We need a driving robot with a cobot arm on top and a deck for parts. The buyers are public technical colleges, which buy by tender, and we plan on 500 a year. Learners program it to fetch and sort practice pieces: wooden squares 80 mm across and 15 mm thick, each cut into four triangles. Carry at least twelve squares side by side plus one free place, no higher than 820 mm above the floor, so that somebody in a wheelchair can see them. The hand should also pick other parts of up to 1 kg.

The tenders insist that colleges can use tools they already own. So the arm has to carry 12.5 kg at its flange, stretched out, and reach at least 1,150 mm from its own axis. The flange is ISO 9409-1-50-4-M6, with an eight-pin M8 socket beside it: 24 V on pin 5, 0 V on pin 8, RS-485 on pins 1 and 2. The arm must also fit their benches: four M8 on a 170 mm circle, and two 8 mm pins opposite each other on that circle. Standing on a level floor it mustn't tip over in any pose with that load. The arm should be IP54, because workshops are dusty and get wiped down.

It drives indoors among people, at 1.5 m/s or more, over 10 mm door sills, and it must notice people on every side. Folded for driving, keep it within 650 mm wide, 1,000 mm long and 1,950 mm high, and under 225 kg for the lifts. Nothing on board over 60 V. A charge should last four hours of lessons. We're robot builders with a general metal shop: we can't cut gears or wind motors, and one fitter has to be able to build each joint at a bench.

The designer's answer:

## The load that sizes everything

The practice pieces are light. The colleges' own tools set the size: 12.5 kg at full stretch. Links of 612.7 and 571.6 mm and a wrist offset of 119.9 mm give a reach of 1,304 mm. The load alone then asks 12.5 × 9.81 × 1.304 = 160 N m of the shoulder. With the arm's own weight I estimate 290 N m. That moment also runs through the cabinet into the base, and tries to tip the machine.

## Where things stand

| Choice | Options | Decision |
|---|---|---|
| Place of the arm | Middle, or 240 mm behind it | Behind. Folded, the wrist ends 56 mm ahead of the nose and the machine is about 910 mm long. From the middle it would be 1,150 mm. |
| Running gear | Two driven wheels and four casters on a rigid frame; four omnidirectional wheels; driven wheels on bogies | Bogies. On the rigid frame, front casters on a 10 mm sill lift the driven wheels by 10 × 336 / 608 = 5.5 mm. Omnidirectional wheels need four motors, for sideways travel that nobody asked for. |
| Hand | Suction, sliding jaws, or fingers on links | Links. Suction needs a smooth face on every part. Jaws on a rail need a body as wide as their opening; links open 101 mm from a body 62 mm wide. |

The arm's control box is 400 mm high, and only 394 mm is free under the deck. It therefore stands under a raised plinth, which also carries the arm. The deck in front lies at 714 mm and has fifteen places. Fourteen hold trays; the middle one at the front stays free, for a tray that the hand brings. Columns are 108 mm apart: a finger tip beside an 88 mm tray reaches 57 mm from its centre, and the next tray starts at 64 mm. Fully open, the tips would reach 101 / 2 + 13 = 63.5 mm, so between trays they open to 95 mm only.

## Keeping the driven wheels on the floor

Each bogie carries a driven wheel and a front caster, and swings on a 25 mm shaft 135 mm ahead of the axle. Driving forwards, the caster touches the floor 137 mm ahead of the pivot, so wheel and caster share the load equally. Five steel plates behind each axle, 2.2 kg together, add about 3.5 kg to the wheel.

A bolt head in a 21 mm hole stops the swing at ±3.5°. A 20 mm step under the casters takes 3°. The wheel on top of a narrow ridge asks more: 2.7° at 10 mm, and it meets the stop at about 13 mm.

Each wheel gives 18 N m continuously: 18 × 20 rad/s = 360 W at 2 m/s, from a 400 W gearmotor. A bearing of its own, 5 mm from the tyre's mid-plane, keeps most of the wheel load off the gearbox shaft.

## Taking the arm's moment down

The plinth rails, posts and sills are welded aluminium sections. They are bolted to a 12 mm steel floor, which spreads the moment to four M10 screws on 280 × 370 mm in the cast frame. The floor weighs 32 kg, where ballast is useful.

## One joint in three sizes

All six joints share one layout: strain wave gear, crossed roller bearing, frameless motor, hollow shaft. Planetary gears would bring backlash, which the long arm magnifies.

| N m at the joint | Base, shoulder | Elbow | Three wrists |
|---|---|---|---|
| Needed, level with 12.5 kg (estimate) | 290 | 138 | 26 |
| Motor × 100 × 0.8 | 305 | 140 | 30 |
| Controller's limit | 330 | 150 | 54 |
| Gear, average / peak | 340 / 560 | 150 / 230 | 35 / 70 |
| Brake slips at, without gear losses | 440 | 190 | 67 |

The brake is a sprung pin that drops between the teeth of a star wheel. A rigid star would stop a moving arm through the gear teeth, so it is clamped between two bronze washers and slips. In the large joint that is 2 × 0.2 × 730 N × 15 mm = 4.4 N m at the motor, above the controller's limit. Gear losses add to what a caught arm feels: 440 / 0.8 = 550 N m, barely below the gear's peak. Elbow and wrists reach 238 and 84 N m, above theirs, so they need softer disc springs; the slip of all three sizes must be measured. The price is a sag of up to 0.6°, or 14 mm at full reach, before a tooth meets the pin.

The upper arm is a 108 mm tube. At its bored ends the stress is 550,000 / 29,080 = 19 MPa when the brake slips. Tripled at the pin holes it is 57 MPa, and 6061-T6 bears about 97 MPa in fatigue, so the tube is strong enough.

## Gripping trays and other parts

A self-locking lead screw lifts a crosshead, which swings both fingers shut. At 400 N each finger presses with 400 × 10.4 / (2 × 56.8) = 37 N, or about 35 N after friction. With rubber tips at a friction of 0.5 that holds 35 N, three times the weight of 1.2 kg.

## What the main pieces are made from

| Pieces | Material | Process, and what it asks |
|---|---|---|
| Base frame, joint housings, elbow bend | Aluminium A356 | Sand-cast, then milled where parts seat; the frame has 7 mm walls and draft |
| Base covers, trays | ABS | Injection moulded; covers with 3 mm walls, draft and rounded inside corners |
| Joint caps | PC-ABS | Injection moulded, 2 mm walls |
| Bogie and rear arms | Steel S235 | Laser cut and welded |
| Posts, rails | 6063-T6 | Extruded sections, sawn and welded |
| Deck, arm plate | 6061-T6 | Laser cut and drilled |
| Panels | 5052 sheet; steel for door and rear panel | Laser cut, flat |
| Motor shafts | Steel C45 | Turned, bearing seats ground |
| Link tubes and their ends | 6061-T6 | Bored tube, turned plugs; bonded and pinned |
| Hand body, bracket, fingers | 6061-T6 | Milled |
| Crosshead | Brass | Milled; it slides on steel pins |

Five hundred machines a year justify moulds for the covers. The housings stay in sand, which allows a cored side port.

We buy what we can't make: motors, gears, bearings and encoders. Gearmotors, casters, battery, scanners, controllers and pendant are bought too.

## Wires that turn with the arm

A power pair and a bus pair run from joint to joint through the hollow shafts. Grommets, and a cable gland in the foot, hold them at both sides of each joint, so the twist spreads along the wires and not at the plugs. Each drive board fuses the wires that leave it. In the base, one loom runs round the battery with a branch to each corner.

Four heavy plugs sit side by side on the power board, where lead length and label alone would not keep one out of the wrong socket. So each fits only its own. Those for battery and wheels have two poles; those for charging and cabinet have three, one of them empty, in shells that don't enter the others. For battery and charging the pins are on the board, for wheels and cabinet in the lead.

## Building and opening it

The corner covers, with their lamps, go onto the frame first. The bogies are built on the bench and slid onto the shaft; electronics, battery and the other covers follow. The cabinet is bolted on next. Each joint is built at a bench, then joined outward from the foot by radial screws under a rubber band. A pin in an open slot sets the angle, so a joint comes off again. Caps, panels and trays close the machine.

For service, the battery comes out rearwards after the rear cover, two latch screws and two plugs. The front door gives access to the converter and terminals.

## Against the brief

The model that follows has neither the feet nor the front stop button. Both hold up its release, as do the elbow's motor, the brake springs and the guide for fitting the rotors; lifting by the tray still needs the drilling template and a trial.

| Target | Verdict |
|---|---|
| 12.5 kg stretched out, reach 1,150 mm | Reach met, 1,304 mm. Load not shown: the estimate leaves the shoulder 15 N m and the elbow only 2, which a centre 16 mm beyond the flange uses up. A half-bent wrist brings the flange 47 mm further out, and there the load is missed: 138 + 12.5 × 9.81 × 0.047 = 144 N m, over the motor's 140. The elbow needs a stronger motor, and the arm's weight must be added up piece by piece; then to be tested warm |
| No tipping in any pose | Missed when the shoulder brake catches the arm: that can add 550 − 290 = 260 N m, and the side resists only (200 + 12.5) × 9.81 × 0.018 = 38 N m. With the arm at rest, to be tested. Estimated margin of the centre of mass: 35 mm at the rear, only 18 mm at the side |
| Parts of 1 kg | Met: 1.2 kg |
| Squares of 80 mm | The opening is met, 101 mm. Lifting a bare square is missed: two of its four loose triangles slip out between the finger tips, as the cuts need a friction of tan 45° = 1, and wood on wood gives 0.5 at most. The hand must lift the 88 mm tray with its square; to be tested. The free place therefore has no tray. The colleges' stations need trays too, so twelve more come in the box, with a template, not drawn yet, for drilling their pegs' holes: 8.4 mm wide, 6 mm deep and 50 mm apart |
| Twelve squares and a free place, below 820 mm | Met: fifteen places, pieces up to 740 mm |
| Tool flange, tool socket, bench pattern | Met: ISO 9409-1-50-4-M6; M8 with 24 V on pin 5, 0 V on 8, RS-485 on 1 and 2; four M8 and two 8 mm pins on a 170 mm circle |
| 1.5 m/s | Met: 2 m/s |
| 10 mm sills | Swing met; grip when climbing to be tested |
| 650 × 1,000 × 1,950 mm folded | Met without the feet: 580 × 910 × 1,715 mm, pendant included. To be checked with them: they must fold into what is left, 35 mm at each side and 90 mm in length |
| Under 225 kg | To be weighed with the feet. The pieces add up to 200 kg, 32 kg of it the steel floor, which leaves 25 kg for feet and wiring |
| Nothing over 60 V | Met by the 48 V battery even when full, 13 cells × 4.2 V = 54.6 V; peaks while braking to be tested |
| Four hours | To be tested: 48 × 34 = 1,632 Wh allows 408 W on average |
| People on every side | To be tested: two scanners at diagonal corners, 275° each |
| Arm to IP54 | To be tested |
| One fitter per joint; no gears or motors made here | Gears and motors: met, all bought. One fitter: not shown. The magnets pull the rotor against the stator as it goes in, so a guide must be designed and the build tried |
| 500 a year | To be tested: the processes suit it, but the shop's hours are not worked out |

Weak spots, and what each still needs:

- The side margin is thin, so the base drives only with the arm folded, and the tool stays under 1 m/s. Powered fold-out feet at the sides and rear must be down before the arm unfolds. They may move only while nobody is near, must stay out of the scanners' view both folded and down, and their reach and weight have to be worked out.
- The wheels brake with just 2 × 18 / 0.1 = 360 N, because the rear casters would lift at about 0.3 g. At 225 kg, feet included, that is 0.16 g, and from 2 m/s it takes 225 × 2² / (2 × 360) = 1.25 m, or 1.32 m with a tool of 12.5 kg. At that speed the scanners' stop field is therefore set to reach 2.1 m beyond the machine's foremost part: 1.32 + 2 × 0.3 + 0.1 = 2.02 m allows 0.3 s for the response of scanners, safety controller and brakes, and 100 mm for measuring error. Both allowances are to be tested.
- The only fixed stop button is at the rear, with a second one on the pendant. At the front it is missed: another must go into the door. Its leads to the control box then cross a hinge that swings 101°, and their route, ties and slack have to be worked out.

design.py (build123d, millimetres) builds the pieces and their assembly, and ends with product, the parts list, where each made piece names the folder of its shop programs. Its other words: bodies: what moves as one, the first standing still; joins: how the copies of a body hold; joints: a tree, each at 0 in the pose drawn; stops: copies that meet at the end of a range; loops: pins that close a linkage; couples: gears, screws, belts and cables; rolls: how it runs on the floor; order: each copy with the way it comes from, and how far; show: about six seconds of the product at work; along: threaded on before the wire is fixed; yearly: how many are made in a year; spec: the ratings, loads, sizes and flows of such a product; drives: what moves each axis; tools: tool points with their payload; harnesses: wires and cables with their ends, holds and runs, cut to length. Part 1 of 5:

FILE: design.py
"""Mobile manipulator: differential drive base, cabinet with tray deck, six-axis arm and two-finger hand."""
import functools
import math
from collections import defaultdict
from contextlib import contextmanager
from types import SimpleNamespace

from build123d import *


ABOVE, BELOW, AHEAD, BEHIND, LEFT, RIGHT = (0, 0, 1), (0, 0, -1), (0, -1, 0), (0, 1, 0), (1, 0, 0), (-1, 0, 0)  # as the robot drives

# ---------------------------------------------------------------- sizes: fasteners
CLEAR = {3: 3.4, 4: 4.5, 5: 5.5, 6: 6.6, 8: 9, 10: 11}
PITCH = {3: 0.5, 4: 0.7, 5: 0.8, 6: 1, 8: 1.25, 10: 1.5, 12: 1.5, 16: 1.5}
TIGHT, SNUG, SLIP = -0.02, 0.02, 0.03  # holes against what goes in: pressed pins, rings that slide in (H7), running fits
RUN_OUT = 3  # a blind thread goes this far past its screw
EDGE_BREAK = 0.3  # chamfer on the cut edges that a hand meets

# ---------------------------------------------------------------- sizes: base (its front is -y)
HALF_W, HALF_L, BASE_H, GROUND_GAP = 290, 400, 300, 25
TOP_PLATE_T, COVER_WALL = 4, 3
COVER_FILLET = COVER_WALL / 2  # in the covers' inside corners
WEDGE_FILLET = COVER_WALL / 4  # where two walls run together at a narrow angle, so that no lump forms
SHUT_OFF = 3  # a cover's rim leans by this angle where the mould's halves shut on each other
FENDER_Z, FENDER_TOP, SLIT_Z, SLIT_TOP, BUMPER_Z = 123, 169, 181, 217, 274
CHIN_Z, SKIRT_Z, FENDER_X, FENDER_Y = 42, 40, 284, 2.5 - HALF_L
CHIN_FACE = ((0, FENDER_Y, FENDER_Z), (9, FENDER_Y, FENDER_Z), (0, -388, CHIN_Z))
CORNER_LEG, CORNER_R, CORNER_INSET = 178, 52, 6
SEAM_Y = HALF_L - CORNER_LEG  # where end and side covers meet
NECK_Y, WEB_X = 345, 230  # floor of the scanner slit at the ends and sides
LAMP_FROM_CORNER, LAMP_Z, LAMP_W, LAMP_H = 137, 235, 42, 22
STRIP_L, STRIP_Z = 410, 196
NOTCH_L, NOTCH_Z = 95, 259  # window of a proximity sensor
PROXIMITY_DIP = 40  # its optics look down at the floor, 320 out from the cover
COVER_SCREW_Z, NECK_SCREW_X, WEB_SCREW_Y = 208, 40, 90
CAMERA_AT, CAMERA_LEAN = (65, -351, 117), 13
CAMERA_YAW, CAMERA_PITCH, CAMERA_ROLL = 28, 14, 7  # their views of 58 degrees cross, and cover 114 together
CAMERA, BRACKET_SHEET = (25, 22, 90), 3
SCANNER_AT, SCANNER_HOOD = (218, 328), 72
FRAME_TOP = BASE_H - TOP_PLATE_T
FRAME_WALL, BAY_X, BAY_Y, ARCH_R = 7, 150, 318, 114
SHELF_Z, SHELF_TOP = SLIT_TOP + COVER_WALL, 228
MOUNT_X, MOUNT_Y = 140, 185  # four M10 for the top module
PLATE_SCREW_Y, HATCH_AT, HATCH = 60, (122, -20), (30, 70)
TRACK, WHEEL_D, WHEEL_W, TREAD = 403, 200, 38, 10
CASTER_X, CASTER_Y, CASTER_D, CASTER_W, TRAIL, CASTER_H = 188, 304, 125, 32, 32, 145
CASTER_PLATE, CASTER_HOLES, PAD_T, PAD_L = 64, 48, 10, 161
CASTER_TURN = {(1, -1): 200, (-1, -1): 122, (1, 1): -25, (-1, 1): 32}
PIVOT_Y, PIVOT_Z, PIVOT_D, PIVOT_BOSS, BOSS_L = -135, 100, 25, 44, 50
SEAT_X, ARM_T = 156, 12  # inner face and thickness of the bogie arms
SEATS = [(PIVOT_Y, 52, PIVOT_Z - 24), (152, 66, 166)]  # middle, length and lower edge of the pads for bogies and rear arms
STOP_RISE, STOP_HOLE, BOGIE_SWING = 65, 21, 3.5  # a 20 mm sill takes 3 degrees
WEIGHT_AT, WEIGHT, WEIGHT_BOLTS, WEIGHTS = (148, 85), (80, 74, 10), 44, 5
REAR_BOLTS = [(129, 205), (173, 205), (137, 177), (173, 177)]
MOTOR_NOSE, MOTOR_CIRCLE, WHEEL_CIRCLE = 50, 74, 32
WHEEL_BEARING = (MOTOR_NOSE, 72, 12)
BATTERY, BATTERY_Y, BATTERY_PINS = (204, 500, 64), 68, (120, 20, 8)  # the pins in its nose: spacing, height and diameter
CRADLE_T, CRADLE_SIDE, CRADLE_STOP = 2, (-172, 246, 18), (160, 32)  # sheet; start, end and height of the guides; width and height of the stop
CRADLE_SCREWS = [(116, -226), (114, 264)]
BATTERY_Z, BATTERY_FRONT, BATTERY_BACK = SHELF_TOP + CRADLE_T, BATTERY_Y - BATTERY[1] / 2, BATTERY_Y + BATTERY[1] / 2
CHARGE_SHOE, CHARGE_PAD, CHARGE_PITCH, CHARGE_PROUD = (66, 86), (48, 24, 2), 40, 3  # insulating shoe and pads under the belly
FLOOR_T = 12  # the cabinet's steel floor
FLOOR_TOP = BASE_H + FLOOR_T
POWER_BOARD, POWER_BOARD_AT, POWER_HOLES = (70, 150), (198, 105), (44, 136)
POWER_BOARD_Z = SHELF_TOP + 15
# Bought units: size, middle of the underside, and turn. Each has an ear at both ends of its length
UNITS = {
    "Computer": ((92, 170, 50), (0, -262, SHELF_TOP), 90),
    "Safety controller": ((60, 90, 50), (201, -135, SHELF_TOP), 0),
    "Contactor": ((44, 44, 45), (200, -30, SHELF_TOP), 0),
    "Motor controller": ((66, 140, 44), (-211, 0, SHELF_TOP), 0),
    "Wireless link": ((56, 70, 26), (-203, -150, SHELF_TOP), 0),
    "Charging contacts": ((78, 100, 18), (0, -229, GROUND_GAP + FRAME_WALL), 90),
    "Control box": ((254, 440, 400), (0, 205, FLOOR_TOP), 90),
    "Converter": ((127, 280, 64), (-40, -170, FLOOR_TOP), 0),
    "Terminal rail": ((45, 120, 48), (195, -170, FLOOR_TOP), 0),
}
EAR, EAR_T = 14, 3
# Their sockets: unit, face, place along that face from its middle, height (on a top: y from the middle), and plug
SOCKETS = {
    "computer": ("Computer", LEFT, 16, 24, "pluggable 3.81 10"),
    "uplink": ("Computer", LEFT, -22, 34, "RJ45"),
    "network": ("Computer", RIGHT, -10, 34, "RJ45"),
    "left usb": ("Computer", BEHIND, 30, 12, "USB-A"),
    "right usb": ("Computer", BEHIND, -30, 12, "USB-A"),
    "fields": ("Safety controller", AHEAD, 0, 36, "pluggable 3.81 10"),
    "stops": ("Safety controller", BEHIND, -4, 36, "Micro-Fit 2x11"),
    "line": ("Contactor", BEHIND, 4, 32, "ferrule 2"),
    "load": ("Contactor", RIGHT, -2, 34, "ferrule 2"),
    "coil": ("Contactor", LEFT, -6, 32, "JST XH 4"),
    "drive power": ("Motor controller", LEFT, -34, 28, "XT60"),
    "left motor": ("Motor controller", LEFT, 2, 28, "Mini-Fit 2x5"),
    "right motor": ("Motor controller", LEFT, 34, 28, "Mini-Fit 2x5"),
    "drive bus": ("Motor controller", AHEAD, 14, 30, "Micro-Fit 2x7"),
    "router power": ("Wireless link", AHEAD, 15, 15, "pluggable 3.81 2"),
    "router": ("Wireless link", AHEAD, -10, 15, "RJ45"),
    "charge": ("Charging contacts", BEHIND, 16, 10, "XT60"),
    "rail in": ("Terminal rail", RIGHT, 40, 32, "ferrule 2"),
    "rail loop": ("Terminal rail", LEFT, 30, 32, "ferrule 4"),
    "rail charge": ("Terminal rail", LEFT, -40, 36, "ferrule 2"),
    "rail panel": ("Terminal rail", LEFT, -10, 38, "pluggable 3.81 6"),
    "rail base": ("Terminal rail", BEHIND, 0, 34, "pluggable 3.81 6"),
    "rail out": ("Terminal rail", RIGHT, -20, 32, "ferrule 2"),
    "input": ("Converter", LEFT, -20, 32, "ferrule 2"),
    "output": ("Converter", LEFT, 110, 32, "ferrule 2"),
    "box power": ("Control box", AHEAD, 55, 70, "XT60"),
    "box network": ("Control box", AHEAD, 120, 200, "RJ45"),
    "box safety": ("Control box", AHEAD, 175, 180, "pluggable 3.81 10"),
    "box panel": ("Control box", ABOVE, 60, 90, "pluggable 3.81 6"),
    "box pendant": ("Control box", ABOVE, -75, 65, "M12 8"),
    "box arm": ("Control box", ABOVE, 176, 35, "M12 power 4"),
}
PLUGS = {"RJ45": (13.5, 13, 13), "USB-A": (16, 8, 12), "USB-C": (12, 6.5, 6.5), "XT60": (15.5, 8.2, 8), "Mini-Fit 2x5": (22.2, 9.6, 9),  # width, height, depth
         "JST XH 2": (7.3, 5.7, 5), "JST XH 4": (12.3, 5.7, 5), "M8 8": (11, 11, 7), "M12 8": (15, 15, 9), "M12 power 4": (18, 18, 9),
         **{f"Micro-Fit 2x{pins}": (3 * pins + 0.9, 8.3, 7) for pins in (7, 11)},
         **{f"pluggable 3.81 {pins}": (3.81 * pins + 0.8, 11, 6) for pins in (2, 6, 10)}, **{f"JST PH {pins}": (2 * pins + 1.8, 4.5, 4.5) for pins in (2, 3, 4)}}
SHROUD, TERMINAL_PITCH, MOUNT_H = 1.5, 10, 3.6
POWER_SOCKETS = {"J1": (-15, -54), "J2": (-1, -54), "J3": (13, -54), "J4": (27, -54), "J5": (-13.5, 22), "J6": (-6, 56), "J7": (-6, 42)}

# ---------------------------------------------------------------- sizes: cabinet
CAB_X, CAB_Y, SECTION, SECTION_WALL, POST_R = 285, 395, 40, 4, 30
DECK_Z, DECK_T, DECK_ROUND, PLINTH_Z, PLINTH_T, PLINTH_Y = 706, 8, 3, 856, 12, 77
PANEL_T, PANEL_GAP, PANEL_EDGE, PANEL_SCREW = 2, 1.5, 15, ("ISO7380", 5)
TAB, TAB_T, BEARER_X = 40, 6, 115
CLEAT, CLEAT_Y, CLEAT_SCREWS = (20, 70, 15), (-305, 60, 320), 44  # they tie the sills to the floor, beside the posts
SCREW_LAND = (14, 8)  # width and thickness of a rail's wall where it is tapped
HINGE_X, HINGE_AXIS, HINGE_SCREWS, DOOR_SWING = 160, (7, 12), 26, 101  # the door's axis lies so far behind and below the top of its opening
IN_X, IN_Y, SILL = CAB_X - SECTION, CAB_Y - SECTION, BASE_H + SECTION
PULL_SLOT = (200, 14)
PLINTH_SCREW_Z = (740, 819)
TRAY, TRAY_H, TRAY_FLOOR, TRAY_PITCH, TRAY_Y, PEGS = 88, 14, 11, (108, 128), -193, 50
TRAY_WALL, TRAY_FILLET = 2.5, 0.9  # the tiles lie flat beside the fillet round the floor
TILE, TILE_T = 80, 15
STOP_AT, SWITCH_AT, FAN_AT, PENDANT_AT = (110, 765), (185, 750), (140, 440), (-75, 690)  # x and z on the rear panel
RESET_AT, RELEASE_AT, CHARGER_AT, GLAND_AT = (115, 670), (160, 670), (205, 670), (60, 530)
FAN, FAN_HOLES, PENDANT = 92, 82.5, (300, 231)
HORN_X, HORN, HORN_TURNS, PENDANT_CABLE_D = 208, (64, 38), 4, 7
CABLE_SLOT_X, CABLE_SLOT = 165, (44, 24)

# ---------------------------------------------------------------- sizes: arm
ARM_AT = (0, 240, PLINTH_Z + PLINTH_T)
SHOULDER_H, UPPER_ARM, FOREARM, TOOL_REACH = 180.7, 612.7, 571.6, 116.6
PAN, LEAN, ELBOW = 15, 9, 108
FOOT_D, FOOT_RIM, FOOT_CIRCLE, FOOT_CABLE_Z, GLAND_SLEEVE = 190, 22, 170, 12, 16
FOOT_NOTCH, NOTCH_FLARE = (17, 27), 30  # width at the back and height of its floor; each flank opens by this angle
FOOT_GRIP = 18  # metal under a bolt's head
FOOT_PIN, FOOT_PIN_DEPTH, FOOT_SLOT = 8, 10, 10  # one dowel sits in a hole, the other in a slot of this length that points at it
UPPER_TUBE, FORE_TUBE = (108, 100), (86, 80)  # outside and bore
SHOULDER_CONE, ELBOW_CONE, COLLAR, PLUG_L, GLUE_GAP = 22, 17, 4, 25, 0.15
TUBE_SEAT, TUBE_PIN, PIN_SPREAD = 1, (4, 8), 25  # a tube's ends are bored this much over the extruded bore, and cross pinned
CLOCK_PIN, CLOCK_SLOT = (3, 8), 3.06  # a pin in each spigot, and the open slot for it in the neck
BEND_R, CROWN = 63, 4  # the elbow's bend, and the radius of a cap's crown in diameters
BOARD_T, BOARD_LIFT, CAP_WALL, HOOP_T, BAND_GRIP = 1.6, 16, 2, 1.5, 2
CAP_FILLET = 0.6  # at a cap's lip and round its screw seats
POST_ANGLES = (60, 180, 300)
RATIO, EFFICIENCY = 100, 0.8  # of each strain wave gear
LEAD_ANGLE, BRAKE_ANGLE, LEAD_NOTCH = 120, 240, 6
SOLENOID, SOLENOID_EARS, SOLENOID_EAR_T = (18, 11, 9), 17.5, 2.5
BRAKE_STROKE, CATCH_Z, CATCH_GUIDE, CATCH_OUT = 4, 3.8, 6, 1  # the pin's travel, height and guided length, and its tip when pulled back
STAR_T, FRICTION_T, TONGUE_SLOT = 2, 1.5, 3  # the brake's slip clutch
KEY, KEY_L, KEY_SUNK, LEAD_HOLE = 2, 6, 1.2, 7
SEAL_LAND, PRELOAD_GAP, TUBE_PLAY, TUBE_BUSH_L, V_RING_L, WIRE_HOLE = 1, 1, 0.04, 6, 4.5, 7
GASKET_T, CAP_GAP = 2, 1.4  # a cap stops on its posts with its foam gasket squeezed 30 %
TOOL_D, TOOL_L, SOCKET_ANGLE = 90, 41, 60
SENSOR_D, SENSOR_Z, SENSOR_CIRCLE = 68, (-35, -15), 50
PLUG_TAIL = (14, 10)  # length and height of an angled plug's sleeve
FLANGE_D, FLANGE_CIRCLE, FLANGE_RECESS = 63, 50, 31.5  # ISO 9409-1-50-4-M6


def joint_size(**given):
    """One size of joint. z runs from the output toward the cap, and is 0 on the axis of the side port, which points along +x."""
    s = SimpleNamespace(**given)
    s.seam = -(s.front + s.band)  # shoulder of the neck that takes the output flange
    s.neck_l = s.band - 2
    s.case_z = s.roller - s.front
    s.bulkhead_z = s.case_z + s.case
    s.floor_z = s.bulkhead_z + s.seal[1] + SEAL_LAND + s.bearing[2]
    s.stator_z = s.floor_z + 1
    s.shield_z = s.stator_z + s.stator[2] + 2
    s.deck_z = s.shield_z + s.bearing[2] + 1
    s.board_z = s.deck_z + BOARD_LIFT
    s.post_top = s.board_z + BOARD_T + s.post
    s.shaft_z = s.bulkhead_z - 1 - s.wave
    s.lead_r = s.stator[0] / 2 - 8
    s.board_r = s.circle / 2 + 4.5
    s.nose = s.bearing[0] - 2  # the shaft's front end, for the wave generator
    s.tail = s.bearing[0] - 1  # its rear end, for the brake's clutch and the encoder ring
    s.clip_z = s.deck_z + 8  # the flank on which the clutch's circlip bears
    s.spring_z = s.clip_z - s.clip[1] - s.spring[1]
    s.clutch_z = s.spring_z - 2 * FRICTION_T - STAR_T
    s.shaft_end = s.clip_z + 2.5
    s.ring_z = s.shaft_end + 0.5  # the cable tube's shoulder for the output encoder ring
    s.hub_z = s.shaft_z - V_RING_L  # end of the output flange's hub
    s.tube_z = s.hub_z - round(1.3 * s.tube[0])
    s.journal = s.tube[0] - TUBE_PLAY
    s.track_r = s.bearing[0] / 2 + 4
    s.amps = round(s.torque[0] / (RATIO * EFFICIENCY * s.kt), 1)  # rms, at the rated torque
    return s


# The first line of each size is its outside
# torque: what motor and gear give without end, and the controller's limit. Level and with 12.5 kg the shoulder needs about 290 Nm, the elbow 138.
# grade: the gear's size, and the torque that it bears on average and at peak.
# kt is per ampere rms: at full speed each motor induces 41 V peak between lines, which leaves 7 V of the 48 for winding and bridge.
# spring: the clutch's disc spring, with its thickness, fitted height and force. On two bronze faces (friction 0.2) the brake star slips at
# 440, 190 and 67 Nm at the joint: above the drive's limit, and below the gear's peak. The pin then bears 180 N at most.
LARGE = joint_size(name="Large", d=150, front=81, band=15, port=80, top=92, high=79, low=31, lean=8, round=7,
                   neck=146, spigot=136, ring=116, dish=100, web=7, radial=(5, 16), radials=8, room=140, window=(50, 24), post=25,
                   gear=138, circle=125, bolt=(5, 60), roller=22, case=34, cup=102, race=84, wave=14, boss=10, hub_circle=56, hub_screw=(8, 40),
                   hub=30, tube=(18, 15), bearing=(25, 37, 7), seal=(32, 4), stator=(115, 74, 38), rotor_bore=30,
                   star=52, catch=5, clutch=36, spring=(0.8, 1.2, 730), clip=(22.9, 1.2), bundle=3.8,
                   grade=(40, 340, 560), torque=(305, 330), speed=120, kt=0.24, through=6, fuse=8, wire="AWG14",
                   grams=dict(stator=950, rotor=380, case=800, cup=240, wave=400, outer=900, inner=620))
MEDIUM = joint_size(name="Medium", d=118, front=61, band=13, port=62, top=70, high=61, low=16, lean=8, round=5,
                    neck=113, spigot=105, ring=89, dish=74, web=6, radial=(4, 12), radials=8, room=109, window=(36, 22), post=17,
                    gear=107, circle=96, bolt=(4, 40), roller=15, case=21, cup=82, race=66, wave=10, boss=8, hub_circle=46, hub_screw=(6, 30),
                    hub=30, tube=(18, 15), bearing=(25, 37, 7), seal=(32, 4), stator=(90, 62, 24), rotor_bore=30,
                    star=52, catch=5, clutch=36, spring=(0.65, 1, 320), clip=(22.9, 1.2), bundle=3.2,
                    grade=(32, 150, 230), torque=(140, 150), speed=180, kt=0.16, through=2.5, fuse=3, wire="AWG16",
                    grams=dict(stator=400, rotor=170, case=360, cup=110, wave=180, outer=380, inner=250))
SMALL = joint_size(name="Small", d=92, front=60, band=11, port=48.9, top=58, high=48.5, low=16, lean=6, round=5,
                   neck=88, spigot=81, ring=68, dish=68, web=4, radial=(3, 10), radials=6, room=84, window=(28, 16), post=15,
                   gear=79, circle=71, bolt=(3, 35), roller=15, case=19, cup=44, race=48, wave=9, boss=6, hub_circle=30, hub_screw=(4, 25),
                   hub=20, tube=(10, 7), bearing=(17, 26, 5), seal=(23, 3), stator=(60, 34, 20), rotor_bore=20,
                   star=34, catch=4, clutch=24, spring=(0.45, 0.7, 165), clip=(15.2, 1), bundle=2.4,
                   grade=(17, 35, 70), torque=(30, 54), speed=180, kt=0.16, through=2, fuse=2.5, wire="AWG22",
                   grams=dict(stator=200, rotor=60, case=210, cup=35, wave=50, outer=240, inner=140))
SIZES = {s.name: s for s in (LARGE, MEDIUM, SMALL)}
WRIST_PORT = 64.2  # the second wrist housing has a longer port

# ---------------------------------------------------------------- sizes: hand (z is 0 on the tool flange, the fingers open along x)
CHANGER_D, CHANGER_L = 71, 20
BRACKET_W, BRACKET_T, BRACKET_DROP, EAR_Z, BRACKET_SCREWS = 68, 40, 34, -56, 32
HAND_W, HAND_T, HAND_TOP, HEAD_R, HEAD_Z, HAND_COVER = 54, 36, -38, 31, -121, 4
HAND_SCREWS = [(side * x, z) for x, z in ((18, -44), (9, -112)) for side in (1, -1)]  # two into the body, two into the actuator
GREASE_PLUG, LINK_ROOM_Z = (0, -143), -111
EAR_SCREW_Z = (EAR_Z + 2, EAR_Z - 9)
OUTER_PIVOT, INNER_PIVOT, LINK_L, LINK_W, LINK_T = (19, -127), (7, -145), 57, 10, 4
LINK_OPEN, FINGER_T, PRONG, TIP = 62, 19.4, (8, 30), (13, 24)
LEVER, LEVER_DIP = 12, 28
LINK_SWING = (76, 4.5)  # from tips 101 apart to tips shut
ACTUATOR, ACTUATOR_Z, ACTUATOR_SCREW_Z = (28, 28, 51), -115, (-72, -102)


# ---------------------------------------------------------------- modelling helpers
UP, DOWN = (Align.CENTER, Align.CENTER, Align.MIN), (Align.CENTER, Align.CENTER, Align.MAX)
FLIP = Rot(180, 0, 0)
SIDES = (1, -1)
CORNERS = [(1, 1), (-1, 1), (-1, -1), (1, -1)]
hole_table = []  # place, diameter, depth and countersink of each hole drawn, for the machinist


def polar(radius, angle):
    return radius * math.cos(math.radians(angle)), radius * math.sin(math.radians(angle))


def facing(point, way):
    """A place whose z points along way."""
    return Plane(point, z_dir=way).location


def ring_of(circle, count, z, start=0, down=False):
    return [Pos(*polar(circle / 2, start + 360 * k / count), z) * (FLIP if down else Pos()) for k in range(count)]


def outline(points, plane=Plane.XY):
    """A sketch through corners (u, v); a third number is that corner's radius."""
    with BuildSketch() as sketch:
        corners = [p[:2] for p in points]
        turn = sum(a[0] * b[1] - a[1] * b[0] for a, b in zip(corners, corners[1:] + corners[:1]))
        Polygon(*(corners if turn > 0 else corners[::-1]), align=None)
        for u, v, radius in (p for p in points if len(p) > 2):
            fillet(sketch.vertices().sort_by_distance((u, v, 0))[0], radius)
    return plane * sketch.sketch


def turned(points):
    """The half section of a round piece through (diameter, z); a third number is that corner's chamfer."""
    corners = []
    for before, here, after in zip(points[-1:] + points[:-1], points, points[1:] + points[:1]):
        at = Vector(here[0] / 2, here[1])
        cut = [at + (Vector(p[0] / 2, p[1]) - at).normalized() * here[2] for p in (before, after)] if len(here) > 2 else [at]
        corners += [(p.X, p.Y) for p in cut]
    return outline(corners, Plane.XZ)


def both_sides(half):
    """The corners of an outline that is symmetric about its v axis."""
    return half + [(-p[0], *p[1:]) for p in reversed(half)]


def holes(places, diameter, depth, countersink=0.0):
    """Holes that go down from each place. A thread is a hole of its major diameter."""
    hole_table.extend((place, diameter, depth, countersink) for place in places)
    with Locations(*places):
        Cylinder(diameter / 2, depth, align=DOWN, mode=Mode.SUBTRACT)


def counterbores(places, size, sunk, depth):
    holes(places, CAP_HEAD[size] + 0.7, sunk)
    holes(places, CLEAR[size], depth)


def countersinks(places, size, depth, sunk=0.0):
    """Clearance holes for ISO 10642 screws whose heads lie that far below the places."""
    mouth = 1.12 * size + sunk
    with Locations(*places):
        with Locations((0, 0, 1)):
            Cone(size / 2, mouth + 1, mouth + 1 - size / 2, align=DOWN, mode=Mode.SUBTRACT)
    holes(places, CLEAR[size], depth, 2 * mouth)


def socket_for(plug, place):
    """A bought unit's socket: a shroud round a pocket and its contacts, or a row of terminal mouths."""
    with Locations(place):
        if plug.startswith("ferrule"):
            with GridLocations(TERMINAL_PITCH, 0, int(plug[-1]), 1):
                Cylinder(2.5, 8, align=DOWN, mode=Mode.SUBTRACT)
            return
    width, height, depth = PLUGS[plug]
    for rim, amount, mode in ((1.2, SHROUD, Mode.ADD), (0.1, depth, Mode.SUBTRACT), (-0.3 * height, depth, Mode.ADD)):
        with BuildSketch() as mouth:
            Circle(width / 2 + rim) if width == height else Rectangle(width + 2 * rim, height + 2 * rim)
        extrude(place * Pos(0, 0, SHROUD) * mouth.sketch, -amount, mode=mode)


def facet(a, b, c, inside, wall=0.0):
    """Cuts away what lies beyond the plane through three points, and its mirror image; wall moves it toward the point inside."""
    for side in SIDES:
        p, q, r = (Vector(side * x, y, z) for x, y, z in (a, b, c))
        normal = (q - p).cross(r - p).normalized()
        normal *= math.copysign(1, normal.dot(Vector(inside) - p))
        split(bisect_by=Plane(p + normal * wall, z_dir=normal), keep=Keep.TOP)
        if abs(normal.X) < 1e-9:
            break


def sharp_edges(solid, hollow=False, least=55):
    """The edges at which a solid's faces turn by more than least degrees: its ridges, or its inside corners."""
    sides, found = defaultdict(list), []
    for face in solid.faces():
        for edge in face.edges():
            sides[edge].append(face.normal_at(edge @ 0.5))
    for edge, (first, *other) in sides.items():
        if other and first.get_angle(other[0]) > least and (first.cross(other[0]).dot(edge % 0.5) < 0) == hollow:
            found.append(edge)
    return ShapeList(found)


# ---------------------------------------------------------------- standard parts
CAP_HEAD = {3: 5.5, 4: 7, 5: 8.5, 6: 10, 8: 13, 10: 16}
CAP_KEY = {3: 2.5, 4: 3, 5: 4, 6: 5, 8: 6, 10: 8}
SMALL_KEY = {3: 2, 4: 2.5, 5: 3, 6: 4, 8: 5}


@functools.cache
def make_screw(standard, d, length):
    shank = [(0, -length), (d, -length, min(0.12 * d, 0.6))]
    head, key, socket = {
        "ISO4762": ([(d, 0), (CAP_HEAD[d], 0), (CAP_HEAD[d], d, 0.1 * d), (0, d)], CAP_KEY, 0.55 * d),
        "ISO7380": ([(d, 0), (1.9 * d, 0), (1.9 * d, 0.1 * d), (1.5 * d, 0.36 * d), (0.8 * d, 0.55 * d), (0, 0.55 * d)], SMALL_KEY, 0.35 * d),
        "ISO10642": ([(d, -0.62 * d), (2.24 * d, 0), (0, 0)], SMALL_KEY, 0.44 * d),
        "ISO4026": ([(d, 0, 0.4), (0, 0)], {5: 2.5}, 0.5 * d),
    }[standard]
    with BuildPart() as screw:
        revolve(turned(shank + head), Axis.Z)
        with BuildSketch(Plane.XY.offset(head[-1][1])):
            RegularPolygon(key[d] / 2, 6, major_radius=False)
        extrude(amount=-socket, mode=Mode.SUBTRACT)
    return screw.part


@functools.cache
def make_lock_nut():
    with BuildPart() as nut:  # ISO 10511 M4
        with BuildSketch():
            RegularPolygon(3.5, 6, major_radius=False)
        extrude(amount=3.2)
        with Locations((0, 0, 3.2)):
            Cone(3.3, 2.8, 1.8, align=UP)
        holes([Pos(0, 0, 5)], 4, 5)
    return nut.part


@functools.cache
def make_key():
    with BuildPart() as key:  # DIN 6885 A
        with BuildSketch():
            SlotOverall(KEY_L, KEY)
        extrude(amount=KEY)
    return key.part


@functools.cache
def make_lead_bush():
    with BuildPart() as bush:
        revolve(turned([(LEAD_HOLE - 1.4, -7.5), (LEAD_HOLE, -7.5, 0.3), (LEAD_HOLE, 0), (LEAD_HOLE + 2, 0), (LEAD_HOLE + 2, 1), (LEAD_HOLE - 1.4, 1, 0.4)]), Axis.Z)
    return bush.part


@functools.cache
def make_pin(d, length):
    with BuildPart() as pin:
        revolve(turned([(0, 0), (d, 0, 0.3), (d, length, 0.3), (0, length)]), Axis.Z)
    return pin.part


@functools.cache
def make_ring(bore, outside, width):
    """A bearing ring, seal, washer or magnet ring."""
    with BuildPart() as ring:
        edge = min(0.3, width / 5)
        revolve(turned([(bore, 0, edge), (outside, 0, edge), (outside, width, edge), (bore, width, edge)]), Axis.Z)
    return ring.part


@functools.cache
def make_bearing_ring(sizes, outer):
    bore, outside, width = sizes
    seat, race, middle = outside if outer else bore, bore + 0.32 * (outside - bore) + 0.2 * outer, width / 2
    with BuildPart() as ring:
        revolve(turned([(seat, 0, 0.3), (race, 0, 0.3), (race, middle - 1), (race + 2, middle), (race, middle + 1), (race, width, 0.3), (seat, width, 0.3)]), Axis.Z)
    return ring.part


def stud_of(length):
    """The spacers under a drive board also bolt the end shield down."""
    return 14 if length == BOARD_LIFT else 6


@functools.cache
def make_standoff(length):
    """Hexagon spacer with an M3 stud below and an M3 thread above."""
    with BuildPart() as standoff:
        with BuildSketch():
            RegularPolygon(2.75, 6, major_radius=False, rotation=30)
        extrude(amount=length)
        Cylinder(1.5, stud_of(length), align=DOWN)
        holes([Pos(0, 0, length)], 3, 7)
    return standoff.part


@functools.cache
def make_o_ring(size):
    with BuildPart() as ring:
        Torus(SIZES[size].hub / 2 - 0.5, 0.75)
    return ring.part


def make_shaft_seal(size):
    return make_ring(SIZES[size].bearing[0], *SIZES[size].seal)


@functools.cache
def make_tie_mount():
    """The bundle runs over it along x."""
    with BuildPart() as mount:
        Box(19, 19, 1.2, align=UP)
        Box(7, 4, MOUNT_H, align=UP)
        with Locations((0, 0, 1.2)):
            Box(4, 5, 1.4, align=UP, mode=Mode.SUBTRACT)
    return mount.part


def make_gland(sleeve=0):
    """A sleeve of that length keeps the cable from kinking."""
    tail = [(10, 22 + sleeve, 0.5)] if sleeve else []
    with BuildPart() as gland:
        revolve(turned([(7.2, -8), (12, -8), (12, 5.5), (16.7, 5.5), (16.7, 17), (12, 22), *tail, (7.2, 22 + sleeve)]), Axis.Z)
        with BuildSketch():
            RegularPolygon(7.5, 6, major_radius=False)
            Circle(4, mode=Mode.SUBTRACT)
        extrude(amount=3.5)
    return gland.part


# ---------------------------------------------------------------- arm: necks and spigots
# Two links meet at a seam: z = 0 on the neck's shoulder, +z out of the neck. A spigot fills the neck,
# its pin slides into the neck's slot and clocks it, radial screws hold it, and a rubber band hides them.
def screw_places(s, seam, radius=None):
    return [seam * Rot(0, 0, 360 * (k + 0.5) / s.radials) * Pos(radius or s.neck / 2, 0, s.neck_l / 2) * Rot(0, 90, 0) for k in range(s.radials)]


def pin_place(s, seam):
    return seam * Pos(s.neck / 2, 0, s.neck_l / 2) * Rot(0, 90, 0)


def slot_floor(s):
    return s.neck_l / 2 - 2


def neck_section(s):
    return [(s.neck, 0), (s.neck, s.neck_l), (s.spigot, s.neck_l, 0.5), (s.spigot, 0)]


def neck_holes(s, seam):
    wall, above = (s.neck - s.spigot) / 2 + 1, Pos(0, 0, 0.2)
    countersinks([p * above for p in screw_places(s, seam)], s.radial[0], wall, 0.5)
    with Locations(seam * Pos((s.neck + s.spigot) / 4, 0, slot_floor(s))):
        Box(wall + 1, CLOCK_SLOT, s.neck_l, align=UP, mode=Mode.SUBTRACT)


def spigot_holes(s, seam):
    wall = (s.neck - s.ring) / 2 + 4
    holes(screw_places(s, seam), s.radial[0], wall)
    holes([pin_place(s, seam)], CLOCK_PIN[0] + TIGHT, wall)


def port_seam(port):
    return Pos(port, 0, 0) * Rot(0, 90, 0)


def slant(s):
    """The face on which the cap's gasket lies."""
    return Plane((0, 0, (s.high + s.low) / 2), x_dir=(s.d, 0, s.high - s.low), z_dir=(s.low - s.high, 0, s.d))


def key_place(s):
    return Plane((s.nose / 2 - KEY_SUNK, 0, s.shaft_z + s.wave / 2), x_dir=ABOVE, z_dir=LEFT).location


def post_places(s, z):
    return [Rot(0, 0, a) * Pos(s.circle / 2, 0, z) for a in POST_ANGLES]


def bolt_places(s, z):
    return ring_of(s.circle, 8, z, 22.5, down=True)


def hub_places(s, z):
    return ring_of(s.hub_circle, s.radials, z, 180 / s.radials, down=True)


def solenoid_place(s):
    return Rot(0, 0, BRAKE_ANGLE) * Pos(s.star / 2 + 1 + CATCH_OUT + SOLENOID[0] / 2, 0, s.deck_z)


def window_place(s):
    """The middle of the wire way in the barrel's wall; z points into the port."""
    return facing((s.room / 2 + 1, 0, s.window[0]), LEFT)


# ---------------------------------------------------------------- arm: housings and caps
def housing_skin(s, port, stock=0):
    """Barrel and side port, blended. Stock lengthens both ends of the barrel."""
    with BuildPart() as skin:
        Cylinder(s.d / 2, 2 * s.d, rotation=(0, 0, 180))
        Cylinder(s.d / 2 - 1, s.d, rotation=(0, 90, 0), align=UP)
        fillet(skin.edges().filter_by(GeomType.BSPLINE), round(s.d / 16))
        with Locations((port - s.d, 0, -s.front - stock)):
            Box(2 * s.d, 2 * s.d, 2 * s.d, align=UP, mode=Mode.INTERSECT)
        split(bisect_by=slant(s).offset(stock), keep=Keep.BOTTOM)
    return skin.part


def port_pocket(s):
    """The port is cored down to the barrel's wall."""
    with BuildPart() as pocket:
        Cylinder(s.spigot / 2 - 3, 2 * s.d, rotation=(0, 90, 0), align=UP)
        Cylinder(s.d / 2 - 1.5, 2 * s.d, rotation=(0, 0, 180), mode=Mode.SUBTRACT)
        fillet(pocket.edges().filter_by(GeomType.BSPLINE), 2)
    return pocket.part


def housing_bore(s):
    """From the output end: gear seat, seal seat, the land that stops seal and bearing, bearing seat, stator seat, and the room for the board."""
    outside, width, land = s.bearing[1] + SNUG, s.bearing[2], s.bulkhead_z + s.seal[1]
    return [(s.gear, s.bulkhead_z), (s.seal[0], s.bulkhead_z, 0.5), (s.seal[0], land), (s.seal[0] - 2, land), (s.seal[0] - 2, s.floor_z - width),
            (outside, s.floor_z - width), (outside, s.floor_z, 0.5),
            (s.stator[0] - 3, s.floor_z), (s.stator[0] - 3, s.stator_z + 4), (s.stator[0], s.stator_z + 4), (s.stator[0], s.shield_z, 0.5), (s.room, s.shield_z)]


@functools.cache
def make_housing(size, port=None):
    s = SIZES[size]
    port = port or s.port
    with BuildPart() as housing:
        add(housing_skin(s, port))
        revolve(port_seam(port) * turned(neck_section(s)), Axis.X)
        add(port_pocket(s), mode=Mode.SUBTRACT)
        mouth = [(0, -s.front), (s.gear + 1, -s.front), (s.gear, 0.5 - s.front)]
        revolve(turned(mouth + housing_bore(s) + [(s.room, s.top), (0, s.top)]), Axis.Z, mode=Mode.SUBTRACT)
        holes([facing((port, 0, s.window[0]), (1, 0, 0))], s.window[1], port - s.room / 2 + 4)  # wire way from the cap to the port
        holes(bolt_places(s, s.bulkhead_z), s.bolt[0], 2 * s.bolt[0] + RUN_OUT)
        holes(post_places(s, s.shield_z), 3, 8 + RUN_OUT)
        neck_holes(s, port_seam(port))
    return housing.part


def cap_skin(s, wall=0):
    """The cap's outside, or with wall the room in it. It leans in on the side away from the port."""
    with BuildPart() as skin:
        with BuildSketch(Plane.XY.offset(s.low - 2)):
            Circle(s.d / 2 + 0.3 - wall)
        with BuildSketch(Plane.XY.offset(s.top - wall)):
            with Locations((s.lean / 2 - 0.5, 0)):
                Circle(s.d / 2 - s.lean / 2 - 0.2 - wall)
        loft(ruled=True)
        with Locations((s.d / 5, 0, s.top - 0.1 - CROWN * s.d)):  # the crown falls away from the port
            Sphere(CROWN * s.d - wall, rotation=(0, 10, 0) if wall else (90, 0, 0), mode=Mode.INTERSECT)
        fillet(skin.faces().filter_by(GeomType.SPHERE).edges(), s.round - wall)
        if not wall:
            split(bisect_by=slant(s).offset(CAP_GAP + 1), keep=Keep.TOP)
            with BuildPart():  # lip
                with Locations((0, 0, s.low - 2)):
                    Cone(s.d / 2 + 1.2, s.d / 2 + 0.4, s.top - s.low, align=UP)
                split(bisect_by=slant(s).offset(CAP_GAP), keep=Keep.TOP)
                split(bisect_by=slant(s).offset(CAP_GAP + CAP_WALL), keep=Keep.BOTTOM)
            fillet(sharp_edges(skin.part, hollow=True), CAP_FILLET)
    return skin.part


def cap_pockets(s, wall=0):
    """The three notches in which the screws lie, or with wall their backs."""
    with BuildPart() as pockets:
        with BuildSketch(Plane.XY.offset(s.post_top + CAP_WALL - wall)):
            with PolarLocations(s.circle / 2 + 10, len(POST_ANGLES), POST_ANGLES[0]):
                SlotCenterToCenter(20, 7 + 2 * wall)
        extrude(amount=15, taper=-3)
        fillet(pockets.edges().group_by(Axis.Z)[0], CAP_FILLET + wall)
    return pockets.part


def cap_envelope(s):
    with BuildPart() as envelope:
        add(cap_skin(s))
        add(cap_pockets(s), mode=Mode.SUBTRACT)
    return envelope.part


def cap_room(s):
    with BuildPart() as room:
        add(cap_skin(s, CAP_WALL))
        add(cap_pockets(s, CAP_WALL), mode=Mode.SUBTRACT)
        fillet(sharp_edges(room.part).filter_by_position(Axis.Z, s.low, s.top), CAP_WALL / 2)
        with Locations(*post_places(s, s.post_top + CAP_WALL)):
            Cylinder(CLEAR[3] / 2, CAP_WALL + 1, align=DOWN)
    return room.part


@functools.cache
def make_cap(size):
    with BuildPart() as cap:
        add(cap_envelope(SIZES[size]))
        add(cap_room(SIZES[size]), mode=Mode.SUBTRACT)
    return cap.part


@functools.cache
def make_gasket(size):
    s = SIZES[size]
    stretch = 1 / slant(s).z_dir.Z
    with BuildPart() as gasket:
        with BuildSketch():
            Ellipse(stretch * s.d / 2, s.d / 2)
            Ellipse(stretch * s.room / 2, s.room / 2, mode=Mode.SUBTRACT)
        extrude(amount=GASKET_T)
    return gasket.part


@functools.cache
def make_band(size):
    s = SIZES[size]
    with BuildPart() as band:
        groove = [(s.d, s.band / 2 - 0.6), (s.d - 0.8, s.band / 2), (s.d, s.band / 2 + 0.6)]
        revolve(turned([(s.neck - BAND_GRIP, 0), (s.d, 0), *groove, (s.d, s.band - 0.3), (s.neck - BAND_GRIP, s.band - 0.3)]), Axis.Z)
    return band.part


@functools.cache
def make_hoop(size):
    s = SIZES[size]
    with BuildPart() as hoop:
        with BuildSketch():
            Circle(s.neck / 2 - 0.2)
            Circle(s.spigot / 2 + 0.2, mode=Mode.SUBTRACT)
        extrude(amount=HOOP_T)
    return hoop.part


# ---------------------------------------------------------------- arm: inside a joint
@functools.cache
def make_output_flange(size):
    """Its hub centres the output bearing and the flexspline, and carries the cable tube."""
    s = SIZES[size]
    face, end, floor, seat = s.band - 1, s.hub_z - s.seam, s.tube_z - s.seam, s.journal + TIGHT
    with BuildPart() as flange:
        revolve(turned([(s.dish, 0, 0.5), (s.spigot - 0.08, 0, 0.6), (s.spigot - 0.08, face, 0.3), (s.hub - 0.03, face),
                        (s.hub - 0.03, face + 4), (s.hub - 2.4, face + 4), (s.hub - 2.4, face + 6), (s.hub - 0.03, face + 6),  # O-ring groove
                        (s.hub - 0.03, end, 0.6), (seat, end, 0.5), (seat, floor), (s.tube[1], floor),
                        (s.tube[1], face - s.web, 1), (s.dish, face - s.web)]), Axis.Z)
        holes(hub_places(s, face - s.web), CLEAR[s.hub_screw[0]], s.web)
        spigot_holes(s, Pos())
    return flange.part


@functools.cache
def make_cable_tube(size, stock=False):
    """Journal and ring seat are ground in one holding."""
    s = SIZES[size]
    outside, seat, bore, end = s.tube[0] if stock else s.journal, s.tube[0] - 1 + 0.1 * stock, s.tube[1], s.ring_z + 2.4
    with BuildPart() as tube:
        revolve(turned([(bore, s.tube_z, 0.3), (outside, s.tube_z, 0.4), (outside, s.ring_z), (seat, s.ring_z), (seat, end, 0.3), (bore, end, 0.3)]), Axis.Z)
    return tube.part


def make_tube_bush(size):
    bore = SIZES[size].tube[0]
    return make_ring(bore, bore + 2 - TIGHT, TUBE_BUSH_L)


@functools.cache
def make_v_ring(size):
    """Its lip runs on the wave generator's face, and keeps the gear's grease out of the motor shaft."""
    d, high = round(0.96 * SIZES[size].journal, 1), V_RING_L  # it is stretched onto the tube
    with BuildPart() as ring:
        revolve(turned([(d, 0), (d + 6, 0), (d + 6, 2.5), (d + 2, 2.5), (d + 9, high - 0.5), (d + 8.4, high), (d, 3.2)]), Axis.Z)
    return ring.part


def turned_shaft(s, stock=0):
    """Stock is left on the seats for bearings, seal and wave generator, which are ground to k5."""
    seat, nose, collar, bore = s.bearing[0] + 0.01 + stock, s.nose + 0.01 + stock, s.bearing[0] + 2.5, s.tube[0] + 1
    shoulder, groove, bush = s.shaft_z + s.wave, s.clip_z - s.clip[1] - 0.1, s.shaft_end - TUBE_BUSH_L
    with BuildPart() as shaft:
        revolve(turned([(bore, s.shaft_z, 0.3), (nose, s.shaft_z, 0.5 + stock / 2), (nose, shoulder), (seat, shoulder, 0.3 + stock / 2),
                        (seat, s.floor_z), (collar, s.floor_z), (collar, s.floor_z + 1),
                        (s.rotor_bore + 4, s.floor_z + 1), (s.rotor_bore + 4, s.stator_z + 3), (s.rotor_bore - 0.05, s.stator_z + 3),
                        (s.rotor_bore - 0.05, s.shield_z - 4), (collar, s.shield_z - 2.5), (collar, s.shield_z - 1.5), (seat, s.shield_z - 1.5),
                        (seat, s.clutch_z), (s.tail, s.clutch_z),
                        (s.tail, groove), (s.clip[0], groove), (s.clip[0], s.clip_z), (s.tail, s.clip_z),  # DIN 471 groove
                        (s.tail, s.shaft_end, 0.5), (bore + 1, s.shaft_end, 0.3), (bore + 1, bush), (bore, bush)]), Axis.Z)
    return shaft.part


@functools.cache
def make_motor_shaft(size):
    s = SIZES[size]
    with BuildPart() as shaft:
        add(turned_shaft(s))
        add(key_place(s) * make_key(), mode=Mode.SUBTRACT)
        with BuildSketch(Plane.YZ.offset(s.tail / 2 - KEY_SUNK)):  # keyway for the friction washers' tongues
            SlotCenterPoint((0, s.shaft_end), (0, s.clutch_z), TONGUE_SLOT)
        extrude(amount=s.tail, mode=Mode.SUBTRACT)
    return shaft.part


def make_preload_washer(size):
    outside = SIZES[size].bearing[1]
    return make_ring(outside - 5, outside - 0.4, PRELOAD_GAP)


@functools.cache
def make_end_shield(size):
    s = SIZES[size]
    outside, width = s.bearing[1] + SNUG, s.bearing[2]
    pilot, low = s.stator[0] - 0.04, s.shield_z - 1.5
    with BuildPart() as shield:
        revolve(turned([(outside, low, 0.5), (pilot, low, 0.4), (pilot, s.shield_z), (s.room - 1, s.shield_z, 0.5),
                        (s.room - 1, s.deck_z, 0.5), (outside - 3, s.deck_z, 0.3), (outside - 3, low + width + PRELOAD_GAP), (outside, low + width + PRELOAD_GAP)]), Axis.Z)
        holes(post_places(s, s.deck_z), CLEAR[3], 12)
        holes([Pos(*polar(s.lead_r, LEAD_ANGLE), s.deck_z)], LEAD_HOLE, 12)
        holes([solenoid_place(s) * Pos(0, side * SOLENOID_EARS / 2) for side in SIDES], 3, 12)
    return shield.part


@functools.cache
def make_brake_star(size):
    """It is free on the shaft, and is driven only by the two friction washers."""
    s = SIZES[size]
    with BuildPart() as star:
        with BuildSketch():
            Circle(s.star / 2 - 4)
            with PolarLocations(s.star / 2 - 4, 6, 30):
                RectangleRounded(8, 5, 1)
            Circle(s.tail / 2 + 0.1, mode=Mode.SUBTRACT)
        extrude(amount=STAR_T)
    return star.part


@functools.cache
def make_friction_washer(size):
    s = SIZES[size]
    with BuildPart() as washer:
        with BuildSketch():
            Circle(s.clutch / 2)
            Circle(s.tail / 2 + 0.05, mode=Mode.SUBTRACT)
            with Locations((s.tail / 2, 0)):  # tongue
                RectangleRounded(2 * KEY_SUNK - 0.2, TONGUE_SLOT - 0.2, 0.3)
        extrude(amount=FRICTION_T)
    return washer.part


@functools.cache
def make_disc_spring(size):
    """As fitted; free, it is higher by nine tenths of its thickness."""
    s = SIZES[size]
    t, high, _ = s.spring
    bore, outside = s.tail + 0.2, s.clutch - 0.2
    with BuildPart() as spring:
        revolve(turned([(bore, high - t), (outside - 1, 0), (outside, 0), (outside, t), (bore + 1, high), (bore, high)]), Axis.Z)
    return spring.part


@functools.cache
def make_circlip(size):
    groove, t = SIZES[size].clip
    with BuildPart() as clip:  # DIN 471
        with BuildSketch():
            with Locations((0.5, 0)):
                Circle(0.6 * groove + 0.2)
            with Locations((-groove / 2 - 1.4, 0)):
                RectangleRounded(4.6, 9, 1.5)
                with GridLocations(0, 5, 1, 2):
                    Circle(0.85, mode=Mode.SUBTRACT)
                Rectangle(8, 1.4, mode=Mode.SUBTRACT)
            Circle(groove / 2, mode=Mode.SUBTRACT)
        extrude(amount=t)
    return clip.part


@functools.cache
def make_stator(size):
    s = SIZES[size]
    outside, bore, length = s.stator
    with BuildPart() as stator:  # a laminated core between two winding heads
        revolve(turned([(bore + 4, 0, 1), (outside - 5, 0, 1), (outside - 5, 4), (outside - 0.06, 4, 0.4), (outside - 0.06, length - 4), (outside - 5, length - 4),
                        (outside - 5, length, 1), (bore + 4, length, 1), (bore + 4, length - 4), (bore, length - 4), (bore, 4), (bore + 4, 4)]), Axis.Z)
        with PolarLocations(bore / 2, 18):
            Box(3, 1.5, length, align=UP, mode=Mode.SUBTRACT)
    return stator.part


@functools.cache
def make_rotor(size):
    s = SIZES[size]
    with BuildPart() as rotor:  # sixteen magnets on a steel ring
        add(make_ring(s.rotor_bore, s.stator[1] - 1, s.stator[2] - 6))
        with PolarLocations(s.stator[1] / 2, 16):
            Box(5, 1, s.stator[2], align=UP, mode=Mode.SUBTRACT)
    return rotor.part


@functools.cache
def make_circular_spline(size):
    s = SIZES[size]
    teeth = s.shaft_z - 1
    with BuildPart() as spline:
        revolve(turned([(s.cup + 4, s.case_z), (s.gear - 0.06, s.case_z, 0.3), (s.gear - 0.06, s.bulkhead_z, 0.6), (s.cup + 0.4, s.bulkhead_z),
                        (s.cup + 0.4, teeth), (s.cup + 4, teeth)]), Axis.Z)
        holes(bolt_places(s, s.case_z), CLEAR[s.bolt[0]], s.case)
    return spline.part


@functools.cache
def make_flexspline(size):
    s = SIZES[size]
    boss, rim = s.hub_circle + 2 * s.hub_screw[0], s.bulkhead_z - 1
    with BuildPart() as cup:
        revolve(turned([(s.hub, s.case_z), (boss, s.case_z), (boss, s.case_z + 0.6), (s.cup, s.case_z + 0.6, 0.6), (s.cup, rim), (s.cup - 1.6, rim),
                        (s.cup - 1.6, s.case_z + 1.6), (boss, s.case_z + 1.6), (boss, s.case_z + s.boss), (s.hub, s.case_z + s.boss)]), Axis.Z)
        holes(hub_places(s, s.case_z), s.hub_screw[0], s.boss)
    return cup.part


@functools.cache
def make_wave_generator(size):
    s = SIZES[size]
    with BuildPart() as generator:  # a cam inside a flexible ball bearing
        add(make_ring(s.nose + TIGHT, s.cup - 1.9, s.wave))
        with Locations((0, 0, 0), (0, 0, s.wave)):
            Torus(0.41 * s.cup, 0.03 * s.cup, mode=Mode.SUBTRACT)
        with Locations((s.nose / 2, 0, 0)):  # keyway
            Box(KEY, KEY + SLIP, s.wave, align=UP, mode=Mode.SUBTRACT)
    return generator.part


def bolt_sunk(s):
    return s.roller + s.case + 2 * s.bolt[0] - s.bolt[1]


@functools.cache
def make_roller_outer(size):
    s = SIZES[size]
    middle, bore = s.case_z - s.roller / 2, s.race + 0.1
    with BuildPart() as ring:
        revolve(turned([(bore, -s.front), (s.gear - 0.06, -s.front, 0.3), (s.gear - 0.06, s.case_z, 0.6), (bore, s.case_z),
                        (bore, middle + 3), (bore + 6, middle), (bore, middle - 3)]), Axis.Z)
        counterbores(bolt_places(s, -s.front), s.bolt[0], bolt_sunk(s), s.roller)
    return ring.part


@functools.cache
def make_roller_inner(size):
    s = SIZES[size]
    middle, face = s.case_z - s.roller / 2, -s.front - 1
    with BuildPart() as ring:
        revolve(turned([(s.hub, face, 0.6), (s.race, face, 0.3), (s.race, middle - 3), (s.race + 6, middle), (s.race, middle + 3),
                        (s.race, s.case_z), (s.hub, s.case_z)]), Axis.Z)
        holes(hub_places(s, face), CLEAR[s.hub_screw[0]], s.roller + 1)
    return ring.part


@functools.cache
def make_motor_encoder(size):
    """A cup on the shaft's end, whose rim carries the magnetic track."""
    tail = SIZES[size].tail
    with BuildPart() as ring:
        revolve(turned([(tail + 0.08, 0, 0.3), (tail + 15, 0), (tail + 15, 5), (tail + 8, 5), (tail + 8, 2.5), (tail + 0.08, 2.5)]), Axis.Z)
    return ring.part


def make_output_encoder(size):
    s = SIZES[size]
    return make_ring(s.tube[0] - 1 + SNUG, s.bearing[0] + 5, 2)


@functools.cache
def make_read_head():
    with BuildPart() as head:
        Box(10, 10, 2.4, align=DOWN)
    return head.part


def catch_place(s, out=0):
    """On the brake pin's axis, that far in front of the solenoid; z points at the star."""
    return facing((-SOLENOID[0] / 2 - out, 0, CATCH_Z), RIGHT)


@functools.cache
def make_solenoid(size):
    s, (length, width, height) = SIZES[size], SOLENOID
    with BuildPart() as solenoid:
        Box(length, width, height, align=UP)
        Box(8, SOLENOID_EARS + 7, SOLENOID_EAR_T, align=UP)
        holes([Pos(0, side * SOLENOID_EARS / 2, SOLENOID_EAR_T) for side in SIDES], CLEAR[3], SOLENOID_EAR_T)
        holes([catch_place(s)], s.catch + 0.1, CATCH_GUIDE)
        holes([catch_place(s, -CATCH_GUIDE)], s.catch + 1.3, 4.1 + BRAKE_STROKE)
    return solenoid.part


def make_brake_pin(size):
    """It is drawn pulled back; without current its spring throws it between the star's teeth."""
    d, length = SIZES[size].catch, CATCH_OUT + CATCH_GUIDE + BRAKE_STROKE + 0.05
    with BuildPart() as pin:
        revolve(turned([(0, 0), (d, 0, 0.3), (d, length), (d + 1.2, length), (d + 1.2, length + 4), (0, length + 4)]), Axis.Z)
    return pin.part

@functools.cache
def make_wire_grommet(size):
    """It grips the wires on the joint's axis: they twist along the cable tube, clear of its rim, and not at their plug."""
    bore = SIZES[size].bundle
    with BuildPart() as grommet:
        revolve(turned([(bore, -3.5, 0.6), (WIRE_HOLE + 0.2, -3.5, 0.5), (WIRE_HOLE + 0.2, 0), (WIRE_HOLE + 3, 0), (WIRE_HOLE + 3, 1.5), (bore, 1.5, 0.6)]), Axis.Z)
    return grommet.part


@functools.cache
def make_port_grommet(size):
    """It grips the wires where they pass from the cap into the side port."""
    s = SIZES[size]
    with BuildPart() as grommet:
        revolve(turned([(s.bundle, -2, 0.8), (s.window[1] + 0.2, -2, 0.5), (s.window[1] + 0.2, 2, 0.5), (s.bundle, 2, 0.8)]), Axis.Z)
    return grommet.part


def drive_sockets(s):
    """Toward the cable tube, toward the port, motor and brake."""
    r = s.board_r
    return {"J1": (-round(0.3 * r + 6), 0), "J2": (round(0.75 * r - 14), 0), "J3": (-round(0.3 * r + 7), round(0.7 * r - 8)), "J4": (-round(0.3 * r), 12 - round(r))}


@functools.cache
def make_drive_board(size):
    s = SIZES[size]
    with BuildPart() as board:
        with BuildSketch():
            Circle(s.board_r)
            Circle(WIRE_HOLE / 2, mode=Mode.SUBTRACT)
            with Locations((s.board_r, 0)):  # flat for the wires to the port
                Rectangle(14, s.d, mode=Mode.SUBTRACT)
            with Locations(*[polar(s.board_r, a) for a in (LEAD_ANGLE, BRAKE_ANGLE)]):  # notches for the motor and brake leads
                Circle(LEAD_NOTCH, mode=Mode.SUBTRACT)
        extrude(amount=BOARD_T)
        holes(post_places(s, BOARD_T), 3.2, BOARD_T)
    return board.part


# ---------------------------------------------------------------- arm: foot, links and tool flange
FOOT_SEAM = SHOULDER_H + LARGE.seam
ELBOW_OUT = Pos(BEND_R, 0, -BEND_R) * Rot(0, 90, 0)
UPPER_TUBE_L = UPPER_ARM - LARGE.port - LARGE.band - SHOULDER_CONE - COLLAR - MEDIUM.port - MEDIUM.band
FORE_TUBE_L = FOREARM - BEND_R - MEDIUM.band - ELBOW_CONE - COLLAR - SMALL.port - SMALL.band
FLANGE_Z = -TOOL_REACH - SMALL.seam
TOOL_SOCKET = Rot(0, 0, SOCKET_ANGLE) * Pos(TOOL_D / 2 - 1, 0, -7) * Rot(0, 90, 0)
SENSOR_SOCKETS = {plug: Rot(0, 0, SOCKET_ANGLE - 90) * Pos(0, y, SENSOR_Z[1] - 6) for plug, y in (("JST XH 4", -2), ("JST PH 4", 7))}


def foot_bolts(z):
    return ring_of(FOOT_CIRCLE, 4, z, 45)


def foot_pins(z, down=False):
    return ring_of(FOOT_CIRCLE, 2, z, 90, down)


def foot_notches():
    """The plan of the flared notches over the bolts."""
    radius = FOOT_NOTCH[0] / 2
    apex = FOOT_CIRCLE / 2 + 1 - radius / math.sin(math.radians(NOTCH_FLARE))
    x, y = polar(50, NOTCH_FLARE)
    return [Rot(0, 0, 45 + 90 * k) * outline([(apex, 0, radius), (apex + x, -y), (apex + x, y)], Plane.XY.offset(FOOT_NOTCH[1])) for k in range(4)]


def make_foot():
    s = LARGE
    with BuildPart() as foot:
        neck = [(d, FOOT_SEAM + z, *edge) for d, z, *edge in neck_section(s)]
        revolve(turned([(152, 0, 0.5), (FOOT_D, 0, 0.5), (FOOT_D, FOOT_RIM), (s.d, FOOT_SEAM), *neck,
                        (s.spigot - 6, FOOT_SEAM), (s.spigot - 6, FOOT_SEAM - 6), (144, FOOT_SEAM - 16), (152, 12)]), Axis.Z)
        for notch in foot_notches():
            extrude(notch, FOOT_SEAM - FOOT_NOTCH[1], mode=Mode.SUBTRACT)
        counterbores(foot_bolts(FOOT_NOTCH[1]), 8, FOOT_NOTCH[1] - FOOT_GRIP, FOOT_NOTCH[1])
        hole, slot = foot_pins(0, down=True)
        holes([hole], FOOT_PIN + SLIP, FOOT_PIN_DEPTH)
        with BuildSketch():
            with Locations(slot.position):
                SlotOverall(FOOT_SLOT, FOOT_PIN + SLIP, rotation=90)
        extrude(amount=FOOT_PIN_DEPTH, mode=Mode.SUBTRACT)
        gland = [facing((FOOT_D / 2, 0, FOOT_CABLE_Z), (1, 0, 0))]
        holes(gland, 19, 1)
        holes(gland, 12, 22)
        neck_holes(s, Pos(0, 0, FOOT_SEAM))
    return foot.part


def tube_pins(tube, *heights, s=None):
    """They clock a link's ends to each other while the glue cures, and back it up. They lie behind the upper arm and under the forearm"""
    middle = 90 if s is LARGE else 270
    return [facing((*polar(tube[0] / 2, angle), z), (*polar(1, angle), 0)) for z in heights for angle in (middle - PIN_SPREAD, middle + PIN_SPREAD)]


def make_tube_end(size, tube, cone):
    """A spigot for a neck, a cone or collar down to the tube, and a plug that is bonded and pinned into the tube."""
    s = SIZES[size]
    outside, bore = tube
    end, plug = s.band + cone, bore + TUBE_SEAT - GLUE_GAP
    inner = min(s.ring, bore - 7)
    flare = [(s.neck, s.band), (s.d - 1, s.band), (s.d - 1, s.band + 2), *([(outside + 5, end - 4)] if cone > COLLAR else []), (outside, end)]
    hollow = [(inner, end - 4), (s.ring, s.band)] if inner < s.ring else []
    with BuildPart() as piece:
        revolve(turned([(s.ring, 0, 0.5), (s.spigot - 0.08, 0, 0.6), (s.spigot - 0.08, s.neck_l + 0.3), (s.neck, s.neck_l + 0.3), *flare,
                        (plug, end), (plug, end + PLUG_L, 1), (inner, end + PLUG_L, 0.5), *hollow]), Axis.Z)
        spigot_holes(s, Pos())
        holes(tube_pins(tube, end + PLUG_L / 2, s=s), TUBE_PIN[0] + TIGHT, (outside - inner) / 2 + 1)
    return piece.part


def make_link_tube(tube, length):
    outside, bore = tube
    seat, deep = bore + TUBE_SEAT, PLUG_L + 1
    with BuildPart() as piece:
        revolve(turned([(seat, 0, 0.5), (outside, 0), (outside, length), (seat, length, 0.5), (seat, length - deep), (bore, length - deep), (bore, deep), (seat, deep)]), Axis.Z)
        holes(tube_pins(tube, PLUG_L / 2, length - PLUG_L / 2), TUBE_PIN[0] + SLIP, (outside - bore) / 2 + 1)
    return piece.part


def elbow_sweep(diameter):
    with BuildPart() as bend:
        with BuildSketch():
            Circle(diameter / 2)
        revolve(axis=Axis((BEND_R, 0, 0), (0, -1, 0)), revolution_arc=90)
    return bend.part


def make_elbow_bend():
    s = MEDIUM
    with BuildPart() as bend:
        add(elbow_sweep(s.d))
        add(elbow_sweep(s.spigot - 4), mode=Mode.SUBTRACT)
        for seam in (Pos(), ELBOW_OUT):
            revolve(seam * turned(neck_section(s)), seam.z_axis)
            neck_holes(s, seam)
    return bend.part


def make_tool_housing():
    s, high = SMALL, SENSOR_Z[1]
    with BuildPart() as housing:
        revolve(turned([(SENSOR_D + 4, -TOOL_L, 0.5), (TOOL_D, -TOOL_L, 1.5), (TOOL_D, 0), *neck_section(s), (s.ring, 0), (s.ring, high + 4),
                        (34, high + 4, 0.5), (34, high, 0.5), (SENSOR_D + 4, high)]), Axis.Z)
        holes(ring_of(SENSOR_CIRCLE, 4, high + 4, 15), CLEAR[4], 4)
        holes([TOOL_SOCKET * Pos(0, 0, 1)], 12, 1)
        holes([TOOL_SOCKET], 8, 11)
        neck_holes(s, Pos())
    return housing.part
